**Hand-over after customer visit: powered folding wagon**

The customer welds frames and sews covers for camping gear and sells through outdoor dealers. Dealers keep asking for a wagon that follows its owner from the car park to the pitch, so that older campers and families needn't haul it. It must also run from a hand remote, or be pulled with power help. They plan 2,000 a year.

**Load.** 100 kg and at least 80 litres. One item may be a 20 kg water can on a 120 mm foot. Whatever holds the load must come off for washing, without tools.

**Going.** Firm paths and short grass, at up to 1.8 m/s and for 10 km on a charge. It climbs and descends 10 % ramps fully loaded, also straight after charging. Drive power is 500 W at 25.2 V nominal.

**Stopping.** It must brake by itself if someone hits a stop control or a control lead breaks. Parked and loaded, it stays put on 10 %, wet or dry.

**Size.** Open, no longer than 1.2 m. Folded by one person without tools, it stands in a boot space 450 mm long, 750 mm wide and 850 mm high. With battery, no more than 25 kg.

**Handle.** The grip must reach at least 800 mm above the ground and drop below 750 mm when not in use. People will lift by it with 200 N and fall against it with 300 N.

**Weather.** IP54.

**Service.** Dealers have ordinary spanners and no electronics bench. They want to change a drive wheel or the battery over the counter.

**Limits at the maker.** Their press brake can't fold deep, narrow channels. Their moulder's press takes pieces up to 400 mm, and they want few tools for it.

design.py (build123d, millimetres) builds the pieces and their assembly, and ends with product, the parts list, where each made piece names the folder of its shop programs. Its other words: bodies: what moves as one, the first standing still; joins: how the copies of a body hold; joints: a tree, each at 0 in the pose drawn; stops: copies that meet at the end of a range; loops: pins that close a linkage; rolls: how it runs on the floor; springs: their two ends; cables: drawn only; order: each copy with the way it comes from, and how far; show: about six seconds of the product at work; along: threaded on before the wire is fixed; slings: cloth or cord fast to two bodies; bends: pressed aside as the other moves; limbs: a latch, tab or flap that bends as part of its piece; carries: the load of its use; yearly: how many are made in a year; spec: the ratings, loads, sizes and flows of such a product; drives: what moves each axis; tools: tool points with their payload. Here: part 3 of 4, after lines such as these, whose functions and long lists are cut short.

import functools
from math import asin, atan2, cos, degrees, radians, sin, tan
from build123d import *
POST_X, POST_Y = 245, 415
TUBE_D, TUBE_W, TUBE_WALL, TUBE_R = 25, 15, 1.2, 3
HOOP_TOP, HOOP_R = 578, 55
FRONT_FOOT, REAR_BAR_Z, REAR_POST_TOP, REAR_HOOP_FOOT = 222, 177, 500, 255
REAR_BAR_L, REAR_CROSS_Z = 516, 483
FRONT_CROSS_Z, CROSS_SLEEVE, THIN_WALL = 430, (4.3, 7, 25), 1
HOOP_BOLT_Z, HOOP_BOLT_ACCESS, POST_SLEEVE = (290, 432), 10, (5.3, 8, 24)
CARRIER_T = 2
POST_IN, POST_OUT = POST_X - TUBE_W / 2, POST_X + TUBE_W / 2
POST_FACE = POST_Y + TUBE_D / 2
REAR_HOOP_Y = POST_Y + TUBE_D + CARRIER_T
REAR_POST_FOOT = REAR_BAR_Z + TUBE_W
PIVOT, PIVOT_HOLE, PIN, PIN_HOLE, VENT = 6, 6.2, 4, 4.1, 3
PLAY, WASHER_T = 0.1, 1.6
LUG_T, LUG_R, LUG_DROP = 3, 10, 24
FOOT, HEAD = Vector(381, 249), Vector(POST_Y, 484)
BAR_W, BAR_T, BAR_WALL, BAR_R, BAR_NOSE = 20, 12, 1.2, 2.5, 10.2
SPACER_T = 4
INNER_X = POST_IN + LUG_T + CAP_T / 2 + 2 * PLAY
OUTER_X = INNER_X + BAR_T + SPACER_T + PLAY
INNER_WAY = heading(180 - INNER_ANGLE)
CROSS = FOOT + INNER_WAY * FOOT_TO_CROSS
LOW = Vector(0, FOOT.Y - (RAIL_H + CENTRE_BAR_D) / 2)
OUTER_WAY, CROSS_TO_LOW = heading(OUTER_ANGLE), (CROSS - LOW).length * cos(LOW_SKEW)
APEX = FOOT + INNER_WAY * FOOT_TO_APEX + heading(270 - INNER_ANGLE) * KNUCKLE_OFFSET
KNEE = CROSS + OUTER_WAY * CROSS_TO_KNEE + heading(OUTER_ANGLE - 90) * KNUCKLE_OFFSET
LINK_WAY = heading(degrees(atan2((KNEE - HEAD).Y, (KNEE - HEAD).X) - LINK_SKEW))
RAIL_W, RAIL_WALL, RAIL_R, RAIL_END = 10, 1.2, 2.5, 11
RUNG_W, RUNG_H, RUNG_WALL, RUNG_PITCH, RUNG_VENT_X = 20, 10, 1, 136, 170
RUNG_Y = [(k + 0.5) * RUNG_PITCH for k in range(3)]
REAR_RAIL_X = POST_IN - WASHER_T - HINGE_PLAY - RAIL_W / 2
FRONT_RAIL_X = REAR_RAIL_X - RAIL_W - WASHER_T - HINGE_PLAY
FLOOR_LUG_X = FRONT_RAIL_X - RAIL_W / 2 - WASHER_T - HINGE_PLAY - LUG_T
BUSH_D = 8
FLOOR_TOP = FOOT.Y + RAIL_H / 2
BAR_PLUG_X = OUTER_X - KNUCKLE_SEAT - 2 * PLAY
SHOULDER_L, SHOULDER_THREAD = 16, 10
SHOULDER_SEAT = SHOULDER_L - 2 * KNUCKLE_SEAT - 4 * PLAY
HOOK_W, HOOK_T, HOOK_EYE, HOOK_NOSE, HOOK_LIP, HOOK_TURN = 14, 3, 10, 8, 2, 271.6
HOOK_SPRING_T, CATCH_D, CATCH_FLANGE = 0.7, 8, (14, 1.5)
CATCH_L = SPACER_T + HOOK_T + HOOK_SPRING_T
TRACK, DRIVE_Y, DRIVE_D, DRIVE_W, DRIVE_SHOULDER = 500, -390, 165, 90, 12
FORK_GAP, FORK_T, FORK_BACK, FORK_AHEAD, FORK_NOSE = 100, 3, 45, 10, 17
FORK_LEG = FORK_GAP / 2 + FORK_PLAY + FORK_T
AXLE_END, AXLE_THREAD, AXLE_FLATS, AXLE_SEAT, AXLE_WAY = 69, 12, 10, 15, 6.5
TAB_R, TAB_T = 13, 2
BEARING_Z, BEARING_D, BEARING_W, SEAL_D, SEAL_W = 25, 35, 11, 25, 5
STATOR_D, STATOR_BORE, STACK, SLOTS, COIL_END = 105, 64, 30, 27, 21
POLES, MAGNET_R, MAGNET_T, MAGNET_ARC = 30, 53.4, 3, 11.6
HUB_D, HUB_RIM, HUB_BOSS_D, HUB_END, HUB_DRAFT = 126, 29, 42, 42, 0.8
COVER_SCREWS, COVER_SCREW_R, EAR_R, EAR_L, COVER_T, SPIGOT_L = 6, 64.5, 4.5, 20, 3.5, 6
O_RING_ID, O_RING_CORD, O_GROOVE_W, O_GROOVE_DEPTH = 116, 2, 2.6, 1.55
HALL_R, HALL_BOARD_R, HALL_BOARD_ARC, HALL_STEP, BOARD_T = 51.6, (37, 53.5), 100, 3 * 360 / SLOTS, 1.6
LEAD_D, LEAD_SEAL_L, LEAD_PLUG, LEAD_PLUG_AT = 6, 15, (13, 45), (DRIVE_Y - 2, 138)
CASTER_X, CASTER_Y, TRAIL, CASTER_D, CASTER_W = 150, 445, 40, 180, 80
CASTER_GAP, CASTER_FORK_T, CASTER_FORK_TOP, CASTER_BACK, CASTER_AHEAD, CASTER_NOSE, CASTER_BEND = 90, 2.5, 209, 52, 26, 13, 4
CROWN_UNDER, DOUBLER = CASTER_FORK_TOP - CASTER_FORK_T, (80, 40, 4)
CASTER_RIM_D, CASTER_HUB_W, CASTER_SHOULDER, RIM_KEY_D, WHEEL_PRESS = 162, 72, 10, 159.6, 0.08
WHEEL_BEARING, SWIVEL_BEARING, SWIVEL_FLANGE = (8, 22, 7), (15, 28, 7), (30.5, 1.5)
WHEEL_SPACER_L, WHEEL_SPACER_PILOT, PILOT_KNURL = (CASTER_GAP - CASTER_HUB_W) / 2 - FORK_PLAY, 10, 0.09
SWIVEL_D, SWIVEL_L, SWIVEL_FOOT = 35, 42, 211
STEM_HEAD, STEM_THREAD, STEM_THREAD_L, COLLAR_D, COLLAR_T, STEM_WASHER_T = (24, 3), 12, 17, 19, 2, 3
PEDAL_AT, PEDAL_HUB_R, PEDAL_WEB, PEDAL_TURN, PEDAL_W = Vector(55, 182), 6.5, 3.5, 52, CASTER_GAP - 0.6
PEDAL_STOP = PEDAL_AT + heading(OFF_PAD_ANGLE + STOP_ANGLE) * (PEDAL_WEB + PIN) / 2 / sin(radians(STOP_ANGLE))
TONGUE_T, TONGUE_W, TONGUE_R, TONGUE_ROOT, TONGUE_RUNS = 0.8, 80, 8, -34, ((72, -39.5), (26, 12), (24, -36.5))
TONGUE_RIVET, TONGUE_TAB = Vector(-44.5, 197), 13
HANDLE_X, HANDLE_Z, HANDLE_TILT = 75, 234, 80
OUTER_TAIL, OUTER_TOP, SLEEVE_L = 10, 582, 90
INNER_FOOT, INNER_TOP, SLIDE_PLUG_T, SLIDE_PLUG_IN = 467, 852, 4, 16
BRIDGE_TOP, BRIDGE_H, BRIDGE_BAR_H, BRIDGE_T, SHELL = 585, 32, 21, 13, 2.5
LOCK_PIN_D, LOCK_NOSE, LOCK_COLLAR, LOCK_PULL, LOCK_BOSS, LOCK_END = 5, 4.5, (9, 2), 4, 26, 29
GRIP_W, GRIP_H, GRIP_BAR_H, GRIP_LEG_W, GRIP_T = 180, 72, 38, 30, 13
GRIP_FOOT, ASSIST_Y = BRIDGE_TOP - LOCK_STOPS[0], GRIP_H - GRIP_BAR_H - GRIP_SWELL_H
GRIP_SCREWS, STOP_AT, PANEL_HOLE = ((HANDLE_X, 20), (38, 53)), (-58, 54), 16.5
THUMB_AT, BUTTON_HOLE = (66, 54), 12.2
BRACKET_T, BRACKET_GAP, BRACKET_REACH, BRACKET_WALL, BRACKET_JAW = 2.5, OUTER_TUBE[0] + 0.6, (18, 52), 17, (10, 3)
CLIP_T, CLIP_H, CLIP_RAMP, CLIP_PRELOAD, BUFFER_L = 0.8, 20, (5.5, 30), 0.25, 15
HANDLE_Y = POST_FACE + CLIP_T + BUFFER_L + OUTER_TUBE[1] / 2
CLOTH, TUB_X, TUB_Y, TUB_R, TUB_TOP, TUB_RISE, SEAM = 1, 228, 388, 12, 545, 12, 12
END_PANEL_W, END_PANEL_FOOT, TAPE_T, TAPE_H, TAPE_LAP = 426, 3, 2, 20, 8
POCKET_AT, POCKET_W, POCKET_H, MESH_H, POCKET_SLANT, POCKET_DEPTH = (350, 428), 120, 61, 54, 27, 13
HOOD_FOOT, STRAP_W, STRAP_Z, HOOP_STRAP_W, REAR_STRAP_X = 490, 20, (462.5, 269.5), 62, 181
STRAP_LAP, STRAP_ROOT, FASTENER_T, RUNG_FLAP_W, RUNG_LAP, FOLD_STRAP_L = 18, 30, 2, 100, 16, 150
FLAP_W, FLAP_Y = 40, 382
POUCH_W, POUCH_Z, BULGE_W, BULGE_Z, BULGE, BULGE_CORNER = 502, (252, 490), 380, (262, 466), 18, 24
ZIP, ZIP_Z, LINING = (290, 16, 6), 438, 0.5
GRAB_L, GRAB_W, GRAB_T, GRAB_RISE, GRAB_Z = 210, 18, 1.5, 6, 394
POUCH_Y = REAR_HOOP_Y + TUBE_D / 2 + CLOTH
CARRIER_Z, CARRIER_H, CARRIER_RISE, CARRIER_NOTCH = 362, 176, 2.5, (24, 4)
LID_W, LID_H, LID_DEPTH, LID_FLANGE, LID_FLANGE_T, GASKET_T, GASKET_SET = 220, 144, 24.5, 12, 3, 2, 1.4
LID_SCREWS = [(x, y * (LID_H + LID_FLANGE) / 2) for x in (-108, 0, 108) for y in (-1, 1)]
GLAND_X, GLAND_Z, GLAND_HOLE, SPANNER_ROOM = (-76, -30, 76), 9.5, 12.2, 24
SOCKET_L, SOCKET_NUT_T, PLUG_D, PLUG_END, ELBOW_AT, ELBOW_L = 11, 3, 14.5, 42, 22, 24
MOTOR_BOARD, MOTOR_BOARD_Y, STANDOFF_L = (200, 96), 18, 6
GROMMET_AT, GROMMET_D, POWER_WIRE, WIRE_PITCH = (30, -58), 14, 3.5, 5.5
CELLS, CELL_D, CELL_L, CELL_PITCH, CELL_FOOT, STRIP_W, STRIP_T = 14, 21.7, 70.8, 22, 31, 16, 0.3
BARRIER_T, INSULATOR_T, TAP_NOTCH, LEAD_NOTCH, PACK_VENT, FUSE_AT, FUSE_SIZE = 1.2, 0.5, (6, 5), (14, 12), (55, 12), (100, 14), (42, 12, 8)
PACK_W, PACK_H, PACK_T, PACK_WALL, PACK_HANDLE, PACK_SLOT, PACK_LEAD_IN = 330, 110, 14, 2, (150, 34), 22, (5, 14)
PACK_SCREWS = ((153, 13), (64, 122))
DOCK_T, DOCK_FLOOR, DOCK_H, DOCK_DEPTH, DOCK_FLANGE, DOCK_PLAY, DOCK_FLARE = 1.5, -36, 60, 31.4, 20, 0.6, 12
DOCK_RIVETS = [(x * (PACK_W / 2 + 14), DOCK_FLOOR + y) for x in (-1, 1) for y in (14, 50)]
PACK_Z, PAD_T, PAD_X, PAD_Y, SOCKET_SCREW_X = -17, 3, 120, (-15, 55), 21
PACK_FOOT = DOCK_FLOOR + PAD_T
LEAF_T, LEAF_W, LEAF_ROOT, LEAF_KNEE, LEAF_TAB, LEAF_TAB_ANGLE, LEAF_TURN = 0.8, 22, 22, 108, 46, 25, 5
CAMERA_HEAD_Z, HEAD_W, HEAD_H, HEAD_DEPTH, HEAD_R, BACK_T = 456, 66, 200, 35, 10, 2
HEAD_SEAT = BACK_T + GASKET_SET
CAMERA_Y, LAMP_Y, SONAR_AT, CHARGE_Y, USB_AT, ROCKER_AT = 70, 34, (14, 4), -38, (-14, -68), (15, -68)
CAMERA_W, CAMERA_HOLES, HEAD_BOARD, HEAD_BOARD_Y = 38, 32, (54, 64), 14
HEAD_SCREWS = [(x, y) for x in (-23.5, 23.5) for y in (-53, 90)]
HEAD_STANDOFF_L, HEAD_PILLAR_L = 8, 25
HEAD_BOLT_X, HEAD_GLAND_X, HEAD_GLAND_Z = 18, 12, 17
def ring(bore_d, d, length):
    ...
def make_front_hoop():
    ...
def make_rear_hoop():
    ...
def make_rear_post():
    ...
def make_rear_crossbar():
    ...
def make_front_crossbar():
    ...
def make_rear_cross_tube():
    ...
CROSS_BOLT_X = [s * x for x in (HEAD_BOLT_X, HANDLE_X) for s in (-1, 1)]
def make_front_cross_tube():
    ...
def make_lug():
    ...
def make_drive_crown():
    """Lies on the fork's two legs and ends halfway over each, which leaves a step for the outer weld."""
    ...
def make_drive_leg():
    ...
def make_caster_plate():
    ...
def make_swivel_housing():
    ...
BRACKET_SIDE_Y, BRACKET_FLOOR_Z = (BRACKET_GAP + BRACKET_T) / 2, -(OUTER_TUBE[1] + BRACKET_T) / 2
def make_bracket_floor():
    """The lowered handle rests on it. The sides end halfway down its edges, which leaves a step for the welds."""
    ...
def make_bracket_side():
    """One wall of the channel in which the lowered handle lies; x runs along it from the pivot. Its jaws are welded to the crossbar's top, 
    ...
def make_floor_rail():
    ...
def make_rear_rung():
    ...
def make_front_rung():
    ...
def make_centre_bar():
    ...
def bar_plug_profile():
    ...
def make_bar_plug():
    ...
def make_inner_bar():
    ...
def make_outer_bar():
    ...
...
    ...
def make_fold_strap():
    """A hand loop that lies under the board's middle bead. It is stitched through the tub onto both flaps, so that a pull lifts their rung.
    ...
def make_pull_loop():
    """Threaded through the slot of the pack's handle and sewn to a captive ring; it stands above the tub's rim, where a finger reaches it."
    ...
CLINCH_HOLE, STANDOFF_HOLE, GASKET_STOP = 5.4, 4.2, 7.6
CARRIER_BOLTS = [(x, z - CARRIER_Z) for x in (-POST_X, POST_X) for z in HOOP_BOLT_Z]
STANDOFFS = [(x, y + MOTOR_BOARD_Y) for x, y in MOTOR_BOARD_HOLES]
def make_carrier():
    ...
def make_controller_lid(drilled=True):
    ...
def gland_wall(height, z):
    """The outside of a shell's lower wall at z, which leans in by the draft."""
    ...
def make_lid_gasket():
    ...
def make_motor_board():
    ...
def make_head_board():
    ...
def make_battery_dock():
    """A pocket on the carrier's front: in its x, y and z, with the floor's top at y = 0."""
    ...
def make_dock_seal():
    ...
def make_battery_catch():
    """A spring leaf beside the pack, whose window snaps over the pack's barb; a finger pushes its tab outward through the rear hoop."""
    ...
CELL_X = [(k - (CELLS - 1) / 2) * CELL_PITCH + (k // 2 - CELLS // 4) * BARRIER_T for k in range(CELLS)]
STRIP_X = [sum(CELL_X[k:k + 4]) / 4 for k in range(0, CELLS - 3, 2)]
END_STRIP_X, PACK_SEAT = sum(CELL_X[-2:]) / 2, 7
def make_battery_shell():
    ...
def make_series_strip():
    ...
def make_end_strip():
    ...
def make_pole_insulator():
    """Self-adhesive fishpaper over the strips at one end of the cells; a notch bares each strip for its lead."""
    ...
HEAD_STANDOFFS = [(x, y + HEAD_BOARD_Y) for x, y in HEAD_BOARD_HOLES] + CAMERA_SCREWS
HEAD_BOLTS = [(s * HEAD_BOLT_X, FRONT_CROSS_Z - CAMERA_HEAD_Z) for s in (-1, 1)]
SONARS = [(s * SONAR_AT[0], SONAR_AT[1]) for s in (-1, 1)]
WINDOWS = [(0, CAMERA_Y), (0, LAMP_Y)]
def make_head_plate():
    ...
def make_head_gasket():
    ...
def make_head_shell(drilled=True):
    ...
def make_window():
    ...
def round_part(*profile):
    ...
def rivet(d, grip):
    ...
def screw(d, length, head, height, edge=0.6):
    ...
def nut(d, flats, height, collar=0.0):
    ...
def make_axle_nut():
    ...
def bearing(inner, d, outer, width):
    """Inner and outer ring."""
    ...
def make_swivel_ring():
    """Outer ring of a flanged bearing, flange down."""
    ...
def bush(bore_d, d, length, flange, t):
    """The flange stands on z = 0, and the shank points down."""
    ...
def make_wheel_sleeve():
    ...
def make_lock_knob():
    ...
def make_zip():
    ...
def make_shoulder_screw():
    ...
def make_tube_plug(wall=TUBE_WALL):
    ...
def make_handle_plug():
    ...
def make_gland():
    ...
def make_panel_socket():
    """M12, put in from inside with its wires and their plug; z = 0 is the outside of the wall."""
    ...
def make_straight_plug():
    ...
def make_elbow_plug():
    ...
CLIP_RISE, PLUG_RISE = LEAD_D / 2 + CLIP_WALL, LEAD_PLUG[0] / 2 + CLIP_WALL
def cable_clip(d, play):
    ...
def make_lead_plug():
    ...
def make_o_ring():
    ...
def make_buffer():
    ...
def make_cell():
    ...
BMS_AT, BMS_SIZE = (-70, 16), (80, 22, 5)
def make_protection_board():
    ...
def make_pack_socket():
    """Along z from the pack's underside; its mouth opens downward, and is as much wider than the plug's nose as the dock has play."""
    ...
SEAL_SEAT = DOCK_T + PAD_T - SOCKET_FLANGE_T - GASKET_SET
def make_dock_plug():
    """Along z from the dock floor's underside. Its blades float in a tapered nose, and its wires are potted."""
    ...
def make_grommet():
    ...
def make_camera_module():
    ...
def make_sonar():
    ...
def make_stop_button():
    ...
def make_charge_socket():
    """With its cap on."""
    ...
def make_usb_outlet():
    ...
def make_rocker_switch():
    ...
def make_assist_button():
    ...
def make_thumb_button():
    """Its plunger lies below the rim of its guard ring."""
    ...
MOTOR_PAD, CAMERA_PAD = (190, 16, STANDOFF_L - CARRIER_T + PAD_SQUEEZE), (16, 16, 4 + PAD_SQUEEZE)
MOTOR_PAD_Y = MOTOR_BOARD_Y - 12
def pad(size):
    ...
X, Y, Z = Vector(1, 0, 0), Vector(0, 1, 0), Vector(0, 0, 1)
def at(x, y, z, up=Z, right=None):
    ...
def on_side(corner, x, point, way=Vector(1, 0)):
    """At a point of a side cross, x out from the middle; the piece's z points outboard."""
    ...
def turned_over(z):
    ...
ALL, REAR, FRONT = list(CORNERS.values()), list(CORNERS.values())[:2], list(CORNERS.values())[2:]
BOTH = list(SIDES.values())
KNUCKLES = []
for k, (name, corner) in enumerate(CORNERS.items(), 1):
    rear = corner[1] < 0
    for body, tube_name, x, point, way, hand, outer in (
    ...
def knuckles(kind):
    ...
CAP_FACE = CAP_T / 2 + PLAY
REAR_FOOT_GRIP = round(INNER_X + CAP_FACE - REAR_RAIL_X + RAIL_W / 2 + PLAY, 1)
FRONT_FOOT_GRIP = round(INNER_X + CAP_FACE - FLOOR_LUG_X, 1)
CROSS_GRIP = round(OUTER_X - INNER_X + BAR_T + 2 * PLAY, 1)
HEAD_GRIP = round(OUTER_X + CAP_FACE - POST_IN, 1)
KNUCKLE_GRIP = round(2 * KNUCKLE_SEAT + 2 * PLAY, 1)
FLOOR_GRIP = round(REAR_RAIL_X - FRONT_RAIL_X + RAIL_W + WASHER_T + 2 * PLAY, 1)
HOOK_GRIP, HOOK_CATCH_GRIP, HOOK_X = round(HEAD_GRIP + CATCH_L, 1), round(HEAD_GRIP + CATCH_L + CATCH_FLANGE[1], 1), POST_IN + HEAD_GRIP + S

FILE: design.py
PEDAL_GRIP, HANDLE_GRIP = CASTER_GAP + 2 * CASTER_FORK_T, round(BRACKET_GAP + 2 * BRACKET_T, 1)
CATCH_GRIP = CARRIER_T + DOCK_T + LEAF_T

MOTORS = [at(s * TRACK / 2, DRIVE_Y, DRIVE_D / 2, X * -s, Y * -s) for s in BOTH]
ENDS = (Pos(), Rot(Y=180))
CASTERS = [Pos(s * CASTER_X, CASTER_Y, 0) for s in BOTH]
CASTER_WHEELS = [c * at(0, -TRAIL, CASTER_D / 2, X, Y) for c in CASTERS]
PEDALS = [c * at(-PEDAL_W / 2, PEDAL_AT.X, PEDAL_AT.Y, X, Y) for c in CASTERS]
HOOK = on_side(FRONT[1], HOOK_X, HEAD, Vector(0, -1))
CROWNS = [c * Pos(0, 0, CROWN_UNDER) for c in CASTERS]
SWIVEL_SEATS = [c * end for c in CASTERS for end in (Pos(0, 0, SWIVEL_FOOT), turned_over(SWIVEL_FOOT + SWIVEL_L))]
FLOOR_BUSHES = [on_side(c, (REAR_RAIL_X if c in REAR else FRONT_RAIL_X), p) * (Pos() if c in REAR and p is FOOT else Rot(X=180)) * Pos(0, 0, RAIL_W / 2) for c in ALL for p in (FOOT, Vector(0, FOOT.Y))]
BRIDGE = [at(0, HANDLE_Y, BRIDGE_TOP, Y * s, X * -s) for s in (-1, 1)]
GRIP = [at(0, HANDLE_Y, GRIP_FOOT, Y * s, X * -s) for s in (-1, 1)]
BRACKETS = [Pos(s * HANDLE_X, HANDLE_Y, HANDLE_Z) * Rot(X=90 - HANDLE_TILT) * Rot(Z=90) for s in BOTH]
CARRIER = at(0, -POST_FACE, CARRIER_Z, -Y, X)
LID = CARRIER * Pos(0, 0, CARRIER_T + GASKET_SET)
LID_PORTS = [LID * gland_wall(LID_H, GLAND_Z).location * Pos(x, 0) for x in GLAND_X]
DOCK_TOP = CARRIER * Pos(0, DOCK_FLOOR, PACK_Z) * Rot(X=-90)
PACK = [CARRIER * Pos(0, PACK_FOOT, PACK_Z) * end for end in ENDS]
CAMERA_HEAD = at(0, POST_FACE, CAMERA_HEAD_Z, Y, -X)
HEAD_FACE = CAMERA_HEAD * Pos(0, 0, HEAD_SEAT + HEAD_DEPTH)
HEAD_PORTS = [CAMERA_HEAD * Pos(0, 0, HEAD_SEAT) * gland_wall(HEAD_H, HEAD_GLAND_Z).location * Pos(s * HEAD_GLAND_X, 0) for s in BOTH]
GLANDS, HARNESS_SOCKETS, GRIP_SOCKET = LID_PORTS[::2], [LID_PORTS[1], HEAD_PORTS[1]], HEAD_PORTS[0]
STOP_BUTTON, THUMB_BUTTON = (GRIP[1] * Pos(*p, GRIP_T) for p in (STOP_AT, THUMB_AT))
POCKETS = {hand: [at(sx * TUB_X, sy * POCKET_AT[0], POCKET_AT[1], X * sx, Y * sx) for sx, sy in ALL if -sx * sy == hand] for hand in (1, -1)}
POUCH = at(0, -POUCH_Y, 0, -Y, X)
POST_STRAPS = [at(sx * POST_X, sy * POST_Y, z, Z * (sx * sy), X * sx) for z in STRAP_Z for sx, sy in ALL]
HOOP_STRAP, REAR_STRAPS = at(0, POST_Y, HOOP_TOP - TUBE_W / 2, X, Y), [at(s * REAR_STRAP_X, -REAR_HOOP_Y, HOOP_TOP - TUBE_W / 2, -X, -Y) for s in BOTH]
FOLD_RUNG = at(0, -RUNG_Y[0], FLOOR_TOP, X, Y)
POUCH_LOOPS = [at(x, -REAR_HOOP_Y, REAR_CROSS_Z, X, Y) for x in (-200, 0, 200)] + [at(s * POST_X, -REAR_HOOP_Y, REAR_HOOP_FOOT + STRAP_W / 2 + 0.5, Z * -s, Y) for s in BOTH]
LAP = Rot(X=-90) * Pos(0, 0, TUBE_W / 2 + CLOTH)
STRAP_LAPS = [strap * Rot(Z=turn) * LAP for straps, turn in ((POST_STRAPS, 90), (REAR_STRAPS, 0), (POUCH_LOOPS, 180)) for strap in straps]
TUBE_PLUGS = ([at(s * POST_X, -POST_Y, REAR_POST_TOP) for s in BOTH] + [at(s * REAR_BAR_L / 2, -POST_Y, REAR_BAR_Z + TUBE_W / 2, X * s, Z) for s in BOTH]
              + [at(s * POST_X, POST_Y, FRONT_FOOT, -Z, X) for s in BOTH])
HARNESS_X, HARNESS_Z = 190, FLOOR_TOP - RUNG_H - CLIP_RISE
FORK_FACE = TRACK / 2 - FORK_LEG
CABLE_CLIPS = [at(s * HARNESS_X, s * y, FLOOR_TOP - RUNG_H, -Z, Y) for s in BOTH for y in RUNG_Y] + [at(-HEAD_GLAND_X, POST_Y, FRONT_FOOT + TUBE_D, Z, Y)]
CROSS_BOLTS = [at(x, POST_FACE - THIN_WALL, FRONT_CROSS_Z, -Y) for x in CROSS_BOLT_X]
CLINCH_NUTS = [CARRIER * Pos(*p) * Rot(X=180) for p in LID_SCREWS] + [CAMERA_HEAD * Pos(*p, BACK_T) for p in HEAD_BOLTS]
CELL_ENDS = [PACK[0] * Pos(0, CELL_FOOT + CELL_L / 2) * Rot(Z=turn) * Pos(0, CELL_L / 2) * Rot(X=-90) for turn in (180, 0)]


def each(make, places):
    piece = make() if callable(make) else make
    return [place * piece for place in places]


if __name__ == "__main__":
    wheel_inner, wheel_outer = bearing(8, 12.5, 22, 7)
    motor_inner, motor_outer = bearing(AXLE_SEAT, 21.4, BEARING_D, BEARING_W)
    assembly = Compound(children=[
        Pos(0, 0, FLOOR_TOP) * make_cloth_tub(),  # Cloth tub-1
        *each(make_end_panel, [at(0, s * END_WALL, FLOOR_TOP + END_PANEL_FOOT, Y * -s, X * s) for s in BOTH]),  # End panel
        *each(make_post_flap, [at(s * TUB_X, FLAP_Y, sum(STRAP_Z) / 2, X * s, Y * s) for s in BOTH]),  # Post flap
        Pos(0, 0, FLOOR_TOP) * make_rim_tape(),  # Rim tape-1
        *each(make_pocket_a, POCKETS[1]),  # Pocket A
        *each(make_pocket_b, POCKETS[-1]),  # Pocket B
        *each(make_mesh_a, POCKETS[1]),  # Mesh A
        *each(make_mesh_b, POCKETS[-1]),  # Mesh B
        *each(make_hem_a, POCKETS[1]),  # Hem A
        *each(make_hem_b, POCKETS[-1]),  # Hem B
        *each(make_apex_hood, [at(s * TUB_X, 0, HOOD_FOOT, X * s, Y * s) for s in BOTH]),  # Apex hood
        *each(make_post_strap, POST_STRAPS),  # Post strap
        HOOP_STRAP * make_hoop_strap(),  # Hoop strap-1
        *each(make_rear_strap, REAR_STRAPS),  # Rear strap
        *each(pad((STRAP_LAP, STRAP_W, FASTENER_T)), STRAP_LAPS),  # Strap tape
        HOOP_STRAP * LAP * pad((STRAP_LAP, HOOP_STRAP_W, FASTENER_T)),  # Hoop tape-1
        Pos(0, 0, FLOOR_TOP + CLOTH) * make_floor_board(),  # Floor board-1
        FOLD_RUNG * Pos(0, CLOTH) * make_fold_strap(),  # Fold strap-1
        FOLD_RUNG * make_inner_flap(),  # Inner flap-1

        FOLD_RUNG * make_outer_flap(),  # Outer flap-1
        FOLD_RUNG * Pos(0, -RUNG_H - CLOTH) * Rot(X=90) * pad((RUNG_LAP, RUNG_FLAP_W, FASTENER_T)),  # Flap tape-1
        POUCH * make_pouch_back(),  # Pouch back-1
        POUCH * Pos(0, 0, LINING) * make_rear_pouch(),  # Rear pouch-1
        POUCH * Pos(0, ZIP_Z, LINING + BULGE - CLOTH) * make_zip(),  # Zip-1
        *each(make_pouch_loop, POUCH_LOOPS),  # Pouch loop
        at(0, -POUCH_Y - LINING - BULGE, GRAB_Z, -Z, X) * make_grab_strap(),  # Grab strap-1

        Pos(0, -POST_Y, REAR_BAR_Z + TUBE_W / 2) * make_rear_crossbar(),  # Rear crossbar-1
        *each(make_rear_post, [Pos(s * POST_X, -POST_Y, REAR_POST_FOOT) for s in BOTH]),  # Rear post
        *each(make_drive_crown, [Pos(s * TRACK / 2, DRIVE_Y, REAR_BAR_Z) for s in BOTH]),  # Drive crown
        *each(make_drive_leg, [Pos(s * TRACK / 2 + e * (FORK_LEG - FORK_T / 2), DRIVE_Y, DRIVE_D / 2) for s in BOTH for e in BOTH]),  # Drive leg
        Pos(0, -REAR_HOOP_Y, REAR_HOOP_FOOT) * make_rear_hoop(),  # Rear hoop-1
        Pos(0, -REAR_HOOP_Y, REAR_CROSS_Z) * make_rear_cross_tube(),  # Rear cross tube-1
        *each(screw(5, 35, 9.5, 2.75, 0.8), [CARRIER * Pos(x, y, CARRIER_T + THIN_WALL) for x, y in CARRIER_BOLTS]),  # Hoop bolt
        *each(ring(*POST_SLEEVE), [CARRIER * Pos(x, y) * turned_over(-TUBE_WALL) for x, y in CARRIER_BOLTS]),  # Post sleeve
        *each(nut(5, 8, 4.7, 1.5), [CARRIER * Pos(x, y) * turned_over(-TUBE_WALL - POST_SLEEVE[2]) for x, y in CARRIER_BOLTS]),  # Hoop nut
        Pos(0, POST_Y, FRONT_FOOT) * make_front_hoop(),  # Front hoop-1
        Pos(0, POST_Y, FRONT_FOOT + TUBE_D / 2) * make_front_crossbar(),  # Front crossbar-1
        Pos(0, POST_Y, FRONT_CROSS_Z) * make_front_cross_tube(),  # Front cross tube-1
        *each(make_lug, [at(sx * (x + LUG_T / 2), sy * FOOT.X, FOOT.Y, X * -sy, Y * -sy) for x, corners in ((POST_IN, ALL), (FLOOR_LUG_X, FRONT)) for sx, sy in corners]),  # Lug
        *each(make_caster_plate, [c * Pos(0, 0, FRONT_FOOT) for c in CASTERS]),  # Caster plate
        *each(make_swivel_housing, [c * Pos(0, 0, SWIVEL_FOOT + SWIVEL_FLANGE[1]) for c in CASTERS]),  # Swivel housing
        *each(make_bracket_floor, BRACKETS),  # Bracket floor
        *each(make_bracket_side, [b * Pos(0, s * BRACKET_SIDE_Y) for b in BRACKETS for s in BOTH]),  # Bracket side
        *each(make_tube_plug, TUBE_PLUGS),  # Tube plug
        *each(make_tube_plug(THIN_WALL), [at(s * POST_X, -REAR_HOOP_Y, REAR_HOOP_FOOT, -Z, X) for s in BOTH]),  # Hoop plug

        *each(make_floor_rail, [on_side(c, REAR_RAIL_X if c in REAR else FRONT_RAIL_X, FOOT, Vector(-1, 0)) for c in ALL]),  # Floor rail
        *each(make_rear_rung, [Pos(0, -y, FLOOR_TOP - RUNG_H / 2) for y in RUNG_Y]),  # Rear rung
        *each(make_front_rung, [Pos(0, y, FLOOR_TOP - RUNG_H / 2) for y in RUNG_Y]),  # Front rung
        *each(rivet(PIVOT, FLOOR_GRIP), [on_side(c, REAR_RAIL_X + RAIL_W / 2 + PLAY, Vector(0, FOOT.Y)) for c in REAR]),  # Floor rivet
        *each(bush(PIVOT_HOLE, BUSH_D, RAIL_W, 12, WASHER_T), FLOOR_BUSHES),  # Floor bush
        Pos(0, 0, LOW.Y) * make_centre_bar(),  # Centre bar-1
        *each(make_bar_plug, [on_side(c, BAR_PLUG_X, LOW) for c in REAR]),  # Bar plug
        *each(make_shoulder_screw, [on_side(c, BAR_PLUG_X + SHOULDER_L - SHOULDER_SEAT, LOW) for c in REAR]),  # Shoulder screw

        *each(make_inner_bar, [on_side(c, INNER_X, FOOT, INNER_WAY) for c in ALL]),  # Inner bar
        *each(make_outer_bar, [on_side(c, OUTER_X, CROSS, OUTER_WAY) for c in ALL]),  # Outer bar
        *each(make_corner_link, [on_side(c, OUTER_X, HEAD, LINK_WAY) for c in ALL]),  # Corner link
        *each(make_bar_cap, [on_side(c, x, p, way) for x, p, way in ((INNER_X, FOOT, INNER_WAY), (OUTER_X, HEAD, LINK_WAY)) for c in ALL]),  # Bar cap
        *each(make_outer_knuckle_a, knuckles("Outer knuckle A")),  # Outer knuckle A
        *each(make_outer_knuckle_b, knuckles("Outer knuckle B")),  # Outer knuckle B
        *each(make_inner_knuckle_a, knuckles("Inner knuckle A")),  # Inner knuckle A
        *each(make_inner_knuckle_b, knuckles("Inner knuckle B")),  # Inner knuckle B
        *each(rivet(PIN, BAR_T), [k["pin"] for k in KNUCKLES]),  # Plug rivet
        *each(rivet(PIVOT, KNUCKLE_GRIP), [on_side(c, x + KNUCKLE_GRIP / 2, p) for x, p, corners in ((OUTER_X, KNEE, ALL), (INNER_X, APEX, REAR)) for c in corners]),  # Knuckle rivet
        *each(rivet(PIVOT, CROSS_GRIP), [on_side(c, OUTER_X + BAR_T / 2 + PLAY, CROSS) for c in ALL]),  # Cross rivet
        *each(rivet(PIVOT, HEAD_GRIP), [on_side(c, POST_IN + HEAD_GRIP, HEAD) for c in ALL[::2]]),  # Link rivet
        on_side(FRONT[1], POST_IN + HOOK_GRIP, HEAD) * rivet(PIVOT, HOOK_GRIP),  # Hook rivet-1
        on_side(REAR[1], POST_IN + HOOK_CATCH_GRIP, HEAD) * rivet(PIVOT, HOOK_CATCH_GRIP),  # Hook catch rivet-1
        *each(rivet(PIVOT, REAR_FOOT_GRIP), [on_side(c, INNER_X + CAP_FACE, FOOT) for c in REAR]),  # Rear foot rivet
        *each(rivet(PIVOT, FRONT_FOOT_GRIP), [on_side(c, FLOOR_LUG_X + FRONT_FOOT_GRIP, FOOT) for c in FRONT]),  # Front foot rivet
        *each(ring(6.4, 12, SPACER_T), [on_side(c, x, p) for x, p in ((INNER_X + BAR_T / 2, CROSS), (POST_OUT, HEAD)) for c in ALL] + [HOOK * turned_over(0)]),  # Pivot spacer
        HOOK * make_fold_hook(),  # Fold hook-1
        HOOK * Pos(0, 0, HOOK_T) * ring(6.4, 12, HOOK_SPRING_T),  # Hook wave washer-1
        on_side(REAR[1], POST_IN + HOOK_GRIP, HEAD) * bush(6.1, CATCH_D, CATCH_L, *CATCH_FLANGE),  # Hook catch-1

        *each(make_motor_axle, MOTORS),  # Motor axle
        *each(make_stator_spider, MOTORS),  # Stator spider
        *each(make_stator_core, MOTORS),  # Stator core
        *each(make_stator_winding, MOTORS),  # Stator winding
        *each(make_hall_board, [m * Pos(0, 0, COIL_END) for m in MOTORS]),  # Hall board
        *each(make_hall_sensor, [m * Rot(Z=k * HALL_STEP) * Pos(HALL_R, 0, STACK / 2) for m in MOTORS for k in (-1, 0, 1)]),  # Hall sensor
        *each(make_rotor_hub, MOTORS),  # Rotor hub
        *each(make_back_iron, MOTORS),  # Back iron
        *each(make_magnet, [m * Rot(Z=k * 360 / POLES) for m in MOTORS for k in range(POLES)]),  # Magnet
        *each(make_rotor_cover, MOTORS),  # Rotor cover
        *each(make_o_ring, [m * Pos(0, 0, O_GROOVE_Z) for m in MOTORS]),  # Cover O-ring
        *each(screw(4, 12, 7, 4, 0.1), [m * Pos(p.X, p.Y, HUB_RIM + COVER_T) for m in MOTORS for p in COVER_SCREW_AT]),  # Cover screw
        *each(motor_inner, [m * end * Pos(0, 0, BEARING_Z) for m in MOTORS for end in ENDS]),  # Motor bearing inner
        *each(motor_outer, [m * end * Pos(0, 0, BEARING_Z) for m in MOTORS for end in ENDS]),  # Motor bearing outer
        *each(make_shaft_seal, [m * end * Pos(0, 0, HUB_END - SEAL_W) for m in MOTORS for end in ENDS]),  # Shaft seal
        *each(make_drive_tyre, MOTORS),  # Drive tyre
        *each(make_tab_washer, [m * end * Pos(0, 0, FORK_LEG) for m in MOTORS for end in ENDS]),  # Tab washer
        *each(make_axle_nut, [m * end * Pos(0, 0, FORK_LEG + TAB_T) for m in MOTORS for end in ENDS]),  # Axle nut
        *each(ring(LEAD_D, AXLE_WAY - 0.04, LEAD_SEAL_L), [m * Pos(0, 0, AXLE_END - LEAD_SEAL_L) for m in MOTORS]),  # Lead seal
        *each(make_lead_plug, [Pos(s * (FORK_FACE - PLUG_RISE), *LEAD_PLUG_AT) for s in BOTH]),  # Lead plug
        *each(cable_clip(LEAD_PLUG[0], 0), [at(s * FORK_FACE, LEAD_PLUG_AT[0], LEAD_PLUG_AT[1] + 18, X * -s, Z) for s in BOTH]),  # Plug clip

        *each(make_caster_fork, [c * Pos(0, -TRAIL, CASTER_D / 2) for c in CASTERS]),  # Caster fork
        *each(make_crown_doubler, [c * Pos(0, 0, STEM_FOOT) for c in CASTERS]),  # Crown doubler
        *each(make_caster_stem, [c * Pos(0, 0, STEM_FOOT) for c in CASTERS]),  # Caster stem
        *each(ring(SWIVEL_BEARING[0], COLLAR_D, SWIVEL_BEARING[2]), SWIVEL_SEATS),  # Swivel bearing inner
        *each(make_swivel_ring, SWIVEL_SEATS),  # Swivel bearing outer
        *each(ring(15.1, COLLAR_D - 0.5, COLLAR_T), [c * Pos(0, 0, CASTER_FORK_TOP) for c in CASTERS]),  # Stem collar
        *each(ring(15.1, COLLAR_D - 1, SWIVEL_L - 2 * SWIVEL_BEARING[2]), [c * Pos(0, 0, SWIVEL_FOOT + SWIVEL_BEARING[2]) for c in CASTERS]),  # Stem sleeve
        *each(ring(12.1, COLLAR_D - 0.5, STEM_WASHER_T), [c * Pos(0, 0, SWIVEL_FOOT + SWIVEL_L) for c in CASTERS]),  # Stem washer
        *each(nut(STEM_THREAD, 18, 10.8, 3.6), [c * Pos(0, 0, STEM_FOOT + STEM_NUT_Z) for c in CASTERS]),  # Stem nut
        *each(make_caster_hub, CASTER_WHEELS),  # Caster hub
        *each(make_caster_tyre, CASTER_WHEELS),  # Caster tyre
        *each(wheel_inner, [w * end * Pos(0, 0, CASTER_HUB_W / 2 - WHEEL_BEARING[2]) for w in CASTER_WHEELS for end in ENDS]),  # Wheel bearing inner
        *each(wheel_outer, [w * end * Pos(0, 0, CASTER_HUB_W / 2 - WHEEL_BEARING[2]) for w in CASTER_WHEELS for end in ENDS]),  # Wheel bearing outer
        *each(make_wheel_sleeve, CASTER_WHEELS),  # Wheel sleeve
        *each(bush(8.2, WHEEL_SPACER_PILOT + PILOT_KNURL, CASTER_FORK_T - 0.3, 12, WHEEL_SPACER_L), [w * end * turned_over(CASTER_GAP / 2) for w in CASTER_WHEELS for end in ENDS]),  # Wheel spacer
        *each(ring(8.4, 16, WASHER_T), [w * end * Pos(0, 0, PEDAL_GRIP / 2) for w in CASTER_WHEELS for end in ENDS]),  # Wheel washer
        *each(screw(8, 110, 13, 8, 0.1), [w * end * Pos(0, 0, PEDAL_GRIP / 2 + WASHER_T) for w, end in zip(CASTER_WHEELS, ENDS[::-1])]),  # Wheel bolt
        *each(nut(8, 13, 6.8, 2.4), [w * end * Pos(0, 0, PEDAL_GRIP / 2 + WASHER_T) for w, end in zip(CASTER_WHEELS, ENDS)]),  # Wheel nut
        *each(make_brake_pedal, PEDALS),  # Brake pedal
        *each(rivet(PIVOT, PEDAL_GRIP), [c * at(PEDAL_GRIP / 2, PEDAL_AT.X, PEDAL_AT.Y, X) for c in CASTERS]),  # Pedal rivet
        *each(rivet(PIN, PEDAL_GRIP), [c * at(PEDAL_GRIP / 2, PEDAL_STOP.X, PEDAL_STOP.Y, X) for c in CASTERS]),  # Pedal stop
        *each(make_brake_tongue, CROWNS),  # Brake tongue
        *each(rivet(PIN, CASTER_FORK_T + TONGUE_T), [c * at(s * PEDAL_GRIP / 2, TONGUE_RIVET.X, TONGUE_RIVET.Y, X * s) for c in CASTERS for s in BOTH]),  # Tongue rivet

        *each(make_outer_tube, [Pos(s * HANDLE_X, HANDLE_Y, HANDLE_Z) for s in BOTH]),  # Outer tube
        *each(rivet(PIVOT, HANDLE_GRIP), [at(s * (HANDLE_X + HANDLE_GRIP / 2), HANDLE_Y, HANDLE_Z, X * s) for s in BOTH]),  # Handle rivet
        *each(make_handle_plug, [at(s * HANDLE_X, HANDLE_Y, HANDLE_Z - OUTER_TAIL, -Z, X) for s in BOTH]),  # Handle plug
        *each(make_guide_sleeve, [Pos(s * HANDLE_X, HANDLE_Y, OUTER_TOP) for s in BOTH]),  # Guide sleeve
        *each(make_inner_tube, [Pos(s * HANDLE_X, HANDLE_Y, INNER_FOOT) for s in BOTH]),  # Inner tube
        *each(make_slide_plug, [Pos(s * HANDLE_X, HANDLE_Y, INNER_FOOT) for s in BOTH]),  # Slide plug
        *each(ring(2, 3.08, SLIDE_PIN_L), [at(s * HANDLE_X + SLIDE_PIN[0], HANDLE_Y - SLIDE_PIN_L / 2, INNER_FOOT + SLIDE_PIN[1], Y) for s in BOTH]),  # Slide pin
        BRIDGE[0] * make_bridge_rear(),  # Bridge rear-1
        BRIDGE[1] * make_bridge_front(),  # Bridge front-1
        *each(screw(3.5, 16, 6.6, 2.9), [BRIDGE[0] * Pos(*p, BRIDGE_SEAT) for p in BRIDGE_SCREWS] + [g * Pos(-x, y, GRIP_SEAT) for g in GRIP for x, y in GRIP_SCREWS]),  # Handle screw
        *each(make_lock_pin, [BRIDGE[1] * Pos(*p) for p in LOCK_AT]),  # Lock pin
        *each(make_lock_spring, [BRIDGE[1] * Pos(*p, LOCK_BOSS - LOCK_SPRING["fitted_length"]) for p in LOCK_AT]),  # Lock spring
        BRIDGE[1] * Pos(0, LOCK_AT[0][1], LOCK_END) * make_lock_bar(),  # Lock bar-1
        BRIDGE[1] * Pos(0, LOCK_AT[0][1], LOCK_END + LOCK_BAR_T) * make_lock_knob(),  # Lock knob-1
        *each(screw(3, 6, 5.6, 2.4), [BRIDGE[1] * Pos(*p, LOCK_END + LOCK_BAR_T) for p in LOCK_AT] + [BRIDGE[1] * Pos(0, LOCK_AT[0][1]) * turned_over(LOCK_END)]),  # Lock screw
        GRIP[0] * make_grip_shell(),  # Grip shell-1
        GRIP[1] * make_grip_front(),  # Grip front-1
        at(0, HANDLE_Y, GRIP_FOOT + ASSIST_Y, -Z) * make_assist_button(),  # Assist button-1
        THUMB_BUTTON * make_thumb_button(),  # Thumb button-1
        STOP_BUTTON * make_stop_button(),  # Stop button-1
        *each(make_handle_clip, [Pos(s * HANDLE_X, POST_FACE, FRONT_CROSS_Z) for s in BOTH]),  # Handle clip
        *each(make_buffer, [at(s * HANDLE_X, POST_FACE + CLIP_T, FRONT_CROSS_Z, Y) for s in BOTH]),  # Buffer
        *each(ring(*CROSS_SLEEVE), CROSS_BOLTS),  # Cross sleeve
        *each(screw(4, 30, 7.6, 2.2, 0.8), [p * Pos(0, 0, CROSS_SLEEVE[2]) for p in CROSS_BOLTS]),  # Cross bolt

        CARRIER * make_carrier(),  # Carrier-1
        *each(round_part((2, -0.9), (2.7, -0.9), (2.7, 0), (3.95, 0), (3.95, 2), (2, 2)), CLINCH_NUTS),  # Clinch nut
        *each(ring(3, STANDOFF_HOLE, STANDOFF_L), [CARRIER * Pos(*p) for p in STANDOFFS]),  # Standoff
        CARRIER * Pos(0, MOTOR_PAD_Y, CARRIER_T) * pad(MOTOR_PAD),  # Motor thermal pad-1
        CARRIER * Pos(0, MOTOR_BOARD_Y, STANDOFF_L) * make_motor_board(),  # Motor board-1
        *each(screw(3, 6, 5.6, 2.4), [CARRIER * Pos(*p, STANDOFF_L + BOARD_T) for p in STANDOFFS] + [CAMERA_HEAD * Pos(*p, HEAD_STANDOFF_L + BOARD_T) for p in HEAD_STANDOFFS] + [DOCK_TOP * Pos(s * SOCKET_SCREW_X, 0) for s in BOTH]),  # Board screw
        CARRIER * Pos(0, 0, CARRIER_T) * make_lid_gasket(),  # Lid gasket-1
        LID * make_controller_lid(),  # Controller lid-1
        *each(screw(4, 8, 8, 3.1), [LID * Pos(*p, LID_FLANGE_T) for p in LID_SCREWS]),  # Lid screw
        *each(make_gland, GLANDS),  # Gland
        *each(nut(12, 15, SOCKET_NUT_T), [g * turned_over(-SHELL) for g in GLANDS]),  # Gland nut
        *each(make_panel_socket, HARNESS_SOCKETS),  # Harness socket
        GRIP_SOCKET * make_panel_socket(),  # Grip socket-1
        *each(nut(12, 15, SOCKET_NUT_T), HARNESS_SOCKETS + [GRIP_SOCKET, THUMB_BUTTON * turned_over(-SHELL)]),  # Socket nut
        HARNESS_SOCKETS[0] * make_elbow_plug(),  # Harness elbow-1
        HARNESS_SOCKETS[1] * make_straight_plug(),  # Harness plug-1
        GRIP_SOCKET * make_straight_plug(),  # Grip plug-1
        CARRIER * Pos(*GROMMET_AT) * make_grommet(),  # Grommet-1
        CARRIER * Pos(0, DOCK_FLOOR) * make_battery_dock(),  # Battery dock-1
        *each(rivet(PIN, CARRIER_T + DOCK_T), [CARRIER * Pos(*p, CARRIER_T) for p in DOCK_RIVETS[:2]]),  # Dock rivet
        DOCK_TOP * Pos(0, 0, -DOCK_T) * make_dock_plug(),  # Dock plug-1
        DOCK_TOP * Pos(0, 0, SEAL_SEAT - DOCK_T) * make_dock_seal(),  # Dock seal-1
        *each(round_part((0, 0), (5, 0), (5, -PAD_T), (0, -PAD_T)), [DOCK_TOP * Pos(s * PAD_X, 0) * Rot(X=180) for s in BOTH] + [CARRIER * Pos(s * PAD_X, y) for s in BOTH for y in PAD_Y]),  # Dock pad
        CARRIER * make_battery_catch(),  # Battery catch-1
        *each(rivet(PIN, CATCH_GRIP), [CARRIER * Pos(*p, CARRIER_T) for p in DOCK_RIVETS[2:]]),  # Catch rivet
        *each(make_battery_shell, PACK),  # Battery shell
        *each(make_cell, [PACK[0] * Pos(x, CELL_FOOT + CELL_L * (k // 2 % 2)) * Rot(X=90 if k // 2 % 2 else -90) for k, x in enumerate(CELL_X)]),  # Cell
        *each(make_series_strip, [PACK[0] * Pos(x, CELL_FOOT + CELL_L * (1 - k % 2)) * Rot(X=90 if k % 2 else -90) for k, x in enumerate(STRIP_X)]),  # Series strip
        *each(make_end_strip, [end * Pos(END_STRIP_X, 0) for end in CELL_ENDS]),  # End strip
        *each(make_pole_insulator, [end * Pos(0, 0, STRIP_T) for end in CELL_ENDS]),  # Pole insulator
        PACK[0] * Pos(*FUSE_AT) * turned_over(PACK_T - PACK_WALL) * pad(FUSE_SIZE),  # Pack fuse-1
        *each(pad((10, 10, 0.3)), [half * Pos(*PACK_VENT) * turned_over(PACK_T - PACK_WALL) for half in PACK]),  # Vent membrane
        PACK[0] * Rot(Y=90) * make_pull_loop(),  # Pull loop-1
        PACK[0] * Pos(*BMS_AT, PACK_T - PACK_WALL) * make_protection_board(),  # Protection board-1
        PACK[0] * Rot(X=-90) * make_pack_socket(),  # Pack socket-1
        *each(screw(2.9, 16, 5.5, 2.4), [half * Pos(-x, y, PACK_SEAT) for half in PACK for x, y in PACK_SCREWS]),  # Pack screw

        CAMERA_HEAD * make_head_plate(),  # Head plate-1
        *each(ring(3, STANDOFF_HOLE, HEAD_STANDOFF_L), [CAMERA_HEAD * Pos(*p) for p in HEAD_STANDOFFS]),  # Head standoff
        CAMERA_HEAD * Pos(0, HEAD_BOARD_Y, HEAD_STANDOFF_L) * make_head_board(),  # Head board-1
        CAMERA_HEAD * Pos(0, CAMERA_Y, BACK_T) * pad(CAMERA_PAD),  # Camera thermal pad-1
        CAMERA_HEAD * Pos(0, CAMERA_Y, HEAD_STANDOFF_L) * make_camera_module(),  # Camera module-1
        CAMERA_HEAD * Pos(0, 0, BACK_T) * make_head_gasket(),  # Head gasket-1
        CAMERA_HEAD * Pos(0, 0, HEAD_SEAT) * make_head_shell(),  # Head shell-1
        *each(make_window, [HEAD_FACE * Pos(*p, -1) for p in WINDOWS]),  # Window
        *each(make_sonar, [HEAD_FACE * Pos(*p) for p in SONARS]),  # Sonar
        HEAD_FACE * Pos(0, CHARGE_Y) * make_charge_socket(),  # Charge socket-1
        HEAD_FACE * Pos(*USB_AT) * make_usb_outlet(),  # USB outlet-1
        *each(nut(16, 19, 4), [p * turned_over(-SHELL) for p in (HEAD_FACE * Pos(0, CHARGE_Y), HEAD_FACE * Pos(*USB_AT), STOP_BUTTON)]),  # Panel nut
        HEAD_FACE * Pos(*ROCKER_AT) * Rot(Z=90) * make_rocker_switch(),  # Power switch-1

        *each(ring(3, CLINCH_HOLE, HEAD_PILLAR_L), [CAMERA_HEAD * Pos(*p) for p in HEAD_SCREWS]),  # Head pillar
        *each(screw(3, 20, 5.6, 2.4), [HEAD_FACE * Pos(*p) for p in HEAD_SCREWS]),  # Head screw
        *each(cable_clip(LEAD_D, PLAY), CABLE_CLIPS),  # Cable clip
    ])


def made(material, finish, *names, **more):
    return {n: {"folder": n.lower().replace(" ", "_"), "material": material, "finish": finish, **more} for n in names}


def bought(name, finish=None, material=None, grams=None, **more):
    return {k: v for k, v in {"bought": name, "finish": finish, "material": material, "grams": grams, **more}.items() if v is not None}


def thread(male, d, pitch, z0, z1, x=0, y=0):
    return {"male": male, "d": d, "pitch": pitch, "from": [x, y, z0], "to": [x, y, z1]}


def c(name, *numbers):
    """Names of copies."""
    return [f"{name}-{k}" for n in numbers or (1,) for k in (n if isinstance(n, range) else (n,))]


def upto(n, first=1):
    return range(first, first + n)


def share(name, k, n):
    """The n copies that the k-th motor, caster or side takes."""
    return c(name, upto(n, (k - 1) * n + 1))


BLACK, STEEL, RUBBER = "#1b1b1e plastic", "mild steel S235", "black rubber"
STATOR = "wound stator 105 x 30, 27 slots, on its steel spider, for a 24 V 250 W brushless hub motor"
PIECES = {
    **made(STEEL, "#1b1b1e paint", "Rear crossbar", "Rear post", "Rear hoop", "Rear cross tube", "Front hoop", "Front crossbar", "Front cross tube", "Lug", "Caster plate", "Swivel housing", "Floor rail", "Centre bar"),
    **made("structural steel S355", "#1b1b1e paint", "Rear rung", "Front rung", "Drive crown", "Drive leg", "Caster fork", "Crown doubler", "Bracket floor", "Bracket side"),
    **made(STEEL, "#1b1b1e paint", "Bar plug", threads=[thread(False, 5, 0.8, -SHOULDER_SEAT, bar_plug_profile()[-1][1])]),
    **made("structural steel S355", "#1b1b1e paint", "Caster stem", threads=[thread(True, STEM_THREAD, 1.75, STEM_NUT_Z - 0.5, STEM_NUT_Z + STEM_THREAD_L)]),
    **made(STEEL, "zinc steel", "Back iron"),
    **made("alloy steel 42CrMo4", "zinc steel", "Motor axle", threads=[thread(True, 12, 1.75, s * FORK_LEG, s * AXLE_END) for s in BOTH]),
    **made("aluminium 6061-T6", "aluminium", "Inner bar", "Outer bar", "Corner link", "Inner tube"),
    **made("aluminium 6061-T6", "#1b1b1e paint", "Outer tube"),
    **made("aluminium 6063-T6", "#1b1b1e paint", "Brake pedal"),
    **made("aluminium 5052-H32", "#1b1b1e paint", "Carrier", "Battery dock", "Head plate", "Lock bar", "Fold hook"),
    **made("aluminium A380", "#202022 paint", "Rotor hub", "Rotor cover"),
    **made("PA6-GF30", "#f2a516 plastic", "Outer knuckle A", "Outer knuckle B", "Grip shell", "Grip front"),
    **made("PA6-GF30", BLACK, "Inner knuckle A", "Inner knuckle B", "Bar cap", "Bridge rear", "Bridge front"),
    **made("PC-ABS V0", BLACK, "Controller lid", "Battery shell"),
    **made("ASA", BLACK, "Head shell"),
    **made("PP", BLACK, "Caster hub", "Floor board"),
    **made("acetal (POM)", BLACK, "Guide sleeve", "Slide plug"),
    **made("acrylic", "clear", "Window"),
    **made("rubber NR", RUBBER, "Drive tyre", "Caster tyre"),
    **made("foam", RUBBER, "Lid gasket", "Head gasket", "Dock seal"),
    **made("stainless steel 303", "stainless steel", "Lock pin"),
    **made("stainless steel 304", "stainless steel", "Lock spring"),
    **made("stainless spring steel 301", "stainless steel", "Handle clip", "Brake tongue", "Battery catch", flexible=True),
    **made("copper", "nickel", "Series strip", "End strip"),
    **made("card", "card", "Pole insulator"),
    **made("FR4", "green", "Motor board", "Head board", "Hall board"),
    **made("fabric", "#17171b fabric", "Cloth tub", "End panel", "Post flap", "Apex hood", "Post strap", "Hoop strap", "Rear strap", "Rear pouch", "Pouch back", "Pouch loop", "Inner flap", "Outer flap", "Fold strap", "Pull loop", "Hem A", "Hem B"),
    **made("fabric", "#2a2a30 fabric", "Mesh A", "Mesh B"),
    **made("fabric", "#f0662c fabric", "Rim tape", "Pocket A", "Pocket B"),
    **made("fabric", "#f5d916 fabric", "Grab strap"),
    # One half of each tape is sewn to each side of its lap; the two are drawn closed, as one
    **{name: bought(f"sew-on hook-and-loop tape, both halves, {w} x {length}", "#17171b fabric", "fabric", round(w * length / 1600, 1))
       for name, w, length in (("Strap tape", STRAP_W, STRAP_LAP), ("Hoop tape", STRAP_LAP, HOOP_STRAP_W), ("Flap tape", RUNG_LAP, RUNG_FLAP_W))},
    # The 6 mm pivots are semi-tubular rivets, rolled to length so that they don't clamp; drawn solid
    **{name: bought(f"RIVET {d}x{grip:g}") for name, d, grip in (
        ("Floor rivet", PIVOT, FLOOR_GRIP), ("Knuckle rivet", PIVOT, KNUCKLE_GRIP), ("Cross rivet", PIVOT, CROSS_GRIP), ("Link rivet", PIVOT, HEAD_GRIP),
        ("Hook rivet", PIVOT, HOOK_GRIP), ("Hook catch rivet", PIVOT, HOOK_CATCH_GRIP), ("Rear foot rivet", PIVOT, REAR_FOOT_GRIP), ("Front foot rivet", PIVOT, FRONT_FOOT_GRIP),
        ("Pedal rivet", PIVOT, PEDAL_GRIP), ("Handle rivet", PIVOT, HANDLE_GRIP), ("Pedal stop", PIN, PEDAL_GRIP),
        ("Plug rivet", PIN, BAR_T), ("Dock rivet", PIN, CARRIER_T + DOCK_T), ("Catch rivet", PIN, CATCH_GRIP), ("Tongue rivet", PIN, CASTER_FORK_T + TONGUE_T))},
    # Machine screws without a lock nut get threadlocker, which also seals their holes in head and carrier; it isn't listed
    **{name: bought(size) for name, size in {
        "Hoop nut": "ISO7040 M5", "Cover O-ring": f"ORING {O_RING_ID}x{O_RING_CORD}", "Cover screw": "ISO4762 M4x12", "Wheel washer": "ISO7089 M8",
        "Motor bearing inner": "BEARING 6202", "Motor bearing outer": "BEARING 6202",
        "Wheel bearing inner": "BEARING 608", "Wheel bearing outer": "BEARING 608", "Stem nut": "ISO7040 M12", "Wheel bolt": "ISO4762 M8x110", "Wheel nut": "ISO7040 M8",
        "Handle screw": "TAPPING 3.5x16", "Lock screw": "ISO7045 M3x6", "Clinch nut": "CLINCH M4",
        "Standoff": f"STANDOFF M3x{STANDOFF_L}", "Head standoff": f"STANDOFF M3x{HEAD_STANDOFF_L}", "Board screw": "ISO7045 M3x6", "Lid screw": "ISO7045 M4x8", "Gland": "GLAND M12",
        "Dock pad": f"FOOT 10x{PAD_T}", "Pack screw": "TAPPING 2.9x16", "Head screw": "ISO7045 M3x20",
        "Cross bolt": "ISO7380 M4x30"}.items()},
    "Hoop bolt": bought("ISO7380 M5x35", "blackened steel"),
    "Head pillar": bought(f"heavy-wall self-clinching standoff SO-3.5M3-{HEAD_PILLAR_L}, barrel {CLINCH_HOLE}", "zinc steel", "steel", 3.1, threads=[thread(False, 3, 0.5, HEAD_PILLAR_L, 0)]),  # its flush head and clinching groove are left off
    "Axle nut": bought("serrated flange nut M12, DIN 6923", "zinc steel", "steel", 21, threads=[thread(False, 12, 1.75, 0, 12)]),
    "Gland nut": bought("gland lock nut M12 x 1.5, 15 across flats", "nickel", "brass", 2, threads=[thread(False, 12, 1.5, 0, SOCKET_NUT_T)]),
    **{name: bought(f"ribbed plug for 25 x 15 x {wall} tube", BLACK, "LDPE", 2) for name, wall in (("Tube plug", TUBE_WALL), ("Hoop plug", THIN_WALL))},  # their ribs are left off
    "Handle plug": bought("ribbed plug for 25 x 20 tube, with a slot for a lead", BLACK, "LDPE", 1),  # likewise
    "Floor bush": bought(f"nylon flanged bush 6.2 x {BUSH_D} x {RAIL_W}, flange 12 x {WASHER_T}", BLACK, "PA6", 0.4),
    **{f"Swivel bearing {part}": bought("flanged ball bearing F6902-2RS, 15 x 28 x 7", "steel", "steel", grams) for part, grams in (("inner", 6), ("outer", 13))},
    "Pivot spacer": bought(f"self-adhesive nylon spacer 6.4 x 12 x {SPACER_T}", BLACK, "PA6", 0.4),
    "Hook catch": bought("steel flanged bush 6.1 x 8 x 7.7, flange 14 x 1.5", "zinc steel", "steel", 2.5),
    "Lock knob": bought("mushroom knob 20 x 17, tapped M3", BLACK, "PA6", 2.5, threads=[thread(False, 3, 0.5, 0, 7)]),
    "Zip": bought(f"coil zip no. 5, {ZIP[0]} long", "#17171b fabric", "fabric", 6),
    "Shoulder screw": bought("pan head shoulder screw 6 x 16, M5, with locking patch", "zinc steel", "steel", 6, threads=[thread(True, 5, 0.8, -SHOULDER_L, -SHOULDER_L - SHOULDER_THREAD)]),
    "Stator spider": bought(STATOR, "blackened steel", "steel", 110),
    "Stator core": bought(STATOR, "steel", "electrical steel M400-50A", 720),
    "Stator winding": bought(STATOR, "copper", "copper", 330),
    "Hall sensor": bought("Hall latch SS41F, 4.5 to 24 V", BLACK, "plastic", 0.1),
    "Magnet": bought("neodymium arc magnet N38SH, 30 x 11.2 x 3", "nickel", "neodymium", 7.5),
    "Shaft seal": bought("shaft seal 15 x 25 x 5, NBR", RUBBER, "rubber NBR", 3),
    "Tab washer": bought("tab washer for a 12 mm axle with 10 mm flats", "zinc steel", "steel", 6),
    "Post sleeve": bought("steel spacer 5.3 x 8 x 24", "zinc steel", "steel", 5),
    "Cross sleeve": bought("steel spacer 4.3 x 7 x 25", "zinc steel", "steel", 4.5),
    "Hook wave washer": bought("wave spring washer 6.4 x 12, free 1.5, 40 N at 0.7", "stainless steel", "stainless spring steel 301", 0.2),
    "Slide pin": bought(f"slotted spring pin 3 x {SLIDE_PIN_L}, ISO 8752", "stainless steel", "stainless spring steel 301", 0.5),
    "Stem collar": bought("steel spacer 15.1 x 18.5 x 2", "zinc steel", "steel", 1.4),
    "Stem sleeve": bought("steel spacer 15.1 x 18 x 28", "zinc steel", "steel", 16.5),
    "Stem washer": bought("steel spacer 12.1 x 18.5 x 3", "zinc steel", "steel", 3.6),
    "Wheel sleeve": bought("steel bearing spacer 8.2 x 11 x 58, with a centring collar", "zinc steel", "steel", 20),
    "Wheel spacer": bought("steel spacer 8.2 x 12 x 8.8, with a knurled press-in pilot for a 10 mm hole", "zinc steel", "steel", 4.5),
    "Buffer": bought("rubber buffer 15 x 15, tapped M4", RUBBER, "rubber NR", 5, threads=[thread(False, 4, 0.7, 0, 5)]),
    "Cable clip": bought("self-adhesive clip for 6 mm cable", BLACK, "PA6", 0.5),
    "Plug clip": bought("self-adhesive clip for 13 mm cable", BLACK, "PA6", 1.5),
    "Lead plug": bought("sealed 9-pin motor plug and socket, keyed, 20 A", BLACK, "plastic", 12),
    "Lead seal": bought("neutral silicone sealant", RUBBER, "silicone", 0.1),
    **{name: bought(f"sealed M12 panel socket, {pins} pins, 2 A, with wires and plug", "nickel", "brass", 9, threads=[thread(True, 12, 1, 0, SOCKET_L)]) for name, pins in (("Harness socket", 8), ("Grip socket", 5))},
    **{name: bought(f"sealed M12 {kind}, moulded on its lead", BLACK, "plastic", 10, threads=[thread(False, 12, 1, SOCKET_NUT_T + 1, SOCKET_L)])
       for name, kind in (("Harness elbow", "elbow plug, 8 pins"), ("Harness plug", "plug, 8 pins"), ("Grip plug", "plug, 5 pins"))},
    "Socket nut": bought("panel nut M12 x 1", "nickel", "brass", 2, threads=[thread(False, 12, 1, 0, SOCKET_NUT_T)]),
    "Power switch": bought("sealed rocker switch 19 x 13 with its gasket, IP65, 30 V 6 A", BLACK, "plastic", 5),
    "Assist button": bought("sealed push button 12 mm, with a 4k7 series resistor", BLACK, "plastic", 4),
    "Thumb button": bought("sealed push button 12 mm, sunk in a guard ring", BLACK, "plastic", 4, threads=[thread(True, 12, 1, 0, -9)]),
    "Motor thermal pad": bought("thermal pad 190 x 16 x 4.5, 3 W/mK", "grey rubber", "silicone", 34),
    "Camera thermal pad": bought("thermal pad 16 x 16 x 4.5, 3 W/mK", "grey rubber", "silicone", 3),
    "Grommet": bought("sealing grommet 14 x 2 for two 3.5 mm wires", RUBBER, "rubber EPDM", 1),
    "Dock plug": bought("sealed floating blade plug, 3 poles (minus, plus, minus), 40 A, anti-spark", BLACK, "PA6", 16, threads=[thread(False, 3, 0.5, 0, -4, s * SOCKET_SCREW_X) for s in BOTH]),
    "Pack socket": bought("sealed blade socket, 3 poles (minus, plus, minus), 40 A", BLACK, "PA6", 11),
    "Cell": bought("lithium-ion cell 21700, 3.6 V 5 Ah, 25 A", "#2d6fb5 plastic", "steel", 69),  # its sleeve and the paper ring round its plus pole are left off
    "Protection board": bought("7S 40 A battery protection board with balancer and thermistor", "green", "FR4", 14),
    "Pack fuse": bought("strip fuse 40 A 58 V, insulated, with solder tags", "green plastic", "plastic", 5),
    "Vent membrane": bought("self-adhesive vent membrane 10 x 10 on a polyester backing, IP67", "white plastic", "PET", 0.1),
    "Camera module": bought("wide-angle camera and vision processor module 38 x 38, serial, 5 V 2 W", BLACK, "FR4", 18),
    "Sonar": bought("ultrasonic range sensor 16 mm, serial, 5 V", BLACK, "plastic", 6),
    "Stop button": bought("sealed latching stop button 16 mm, two normally closed poles, 30 V 1 A", "red plastic", "plastic", 12, threads=[thread(True, 16, 1, 0, -14)]),
    "Charge socket": bought("sealed charge socket 16 mm with cap, 3 poles (plus, minus, inhibit), 30 V 2 A", BLACK, "plastic", 8, threads=[thread(True, 16, 1, 0, -14)]),
    "USB outlet": bought("sealed USB-A panel outlet 16 mm, 5 V 2 A", BLACK, "plastic", 8, threads=[thread(True, 16, 1, 0, -14)]),
    "Panel nut": bought("panel nut M16 x 1", BLACK, "PA6", 1, threads=[thread(False, 16, 1, 0, 4)]),
}

LAPPED, RUNG_FLAPS = c("Post strap", upto(8)) + c("Rear strap", 1, 2) + c("Pouch loop", upto(5)), c("Inner flap") + c("Outer flap")
TRIM = c("Rim tape") + [n for name in ("End panel", "Post flap", "Pocket A", "Pocket B", "Mesh A", "Mesh B", "Apex hood") for n in c(name, 1, 2)]
POCKET_OF_CORNER = (("B", 1), ("A", 1), ("A", 2), ("B", 2))
PACK_PARTS = ([n for name in ("Battery shell", "End strip", "Pole insulator", "Vent membrane") for n in c(name, 1, 2)] + c("Cell", upto(CELLS)) + c("Series strip", upto(6)) + c("Pack screw", upto(4))
              + c("Protection board") + c("Pack socket") + c("Pack fuse") + c("Pull loop"))
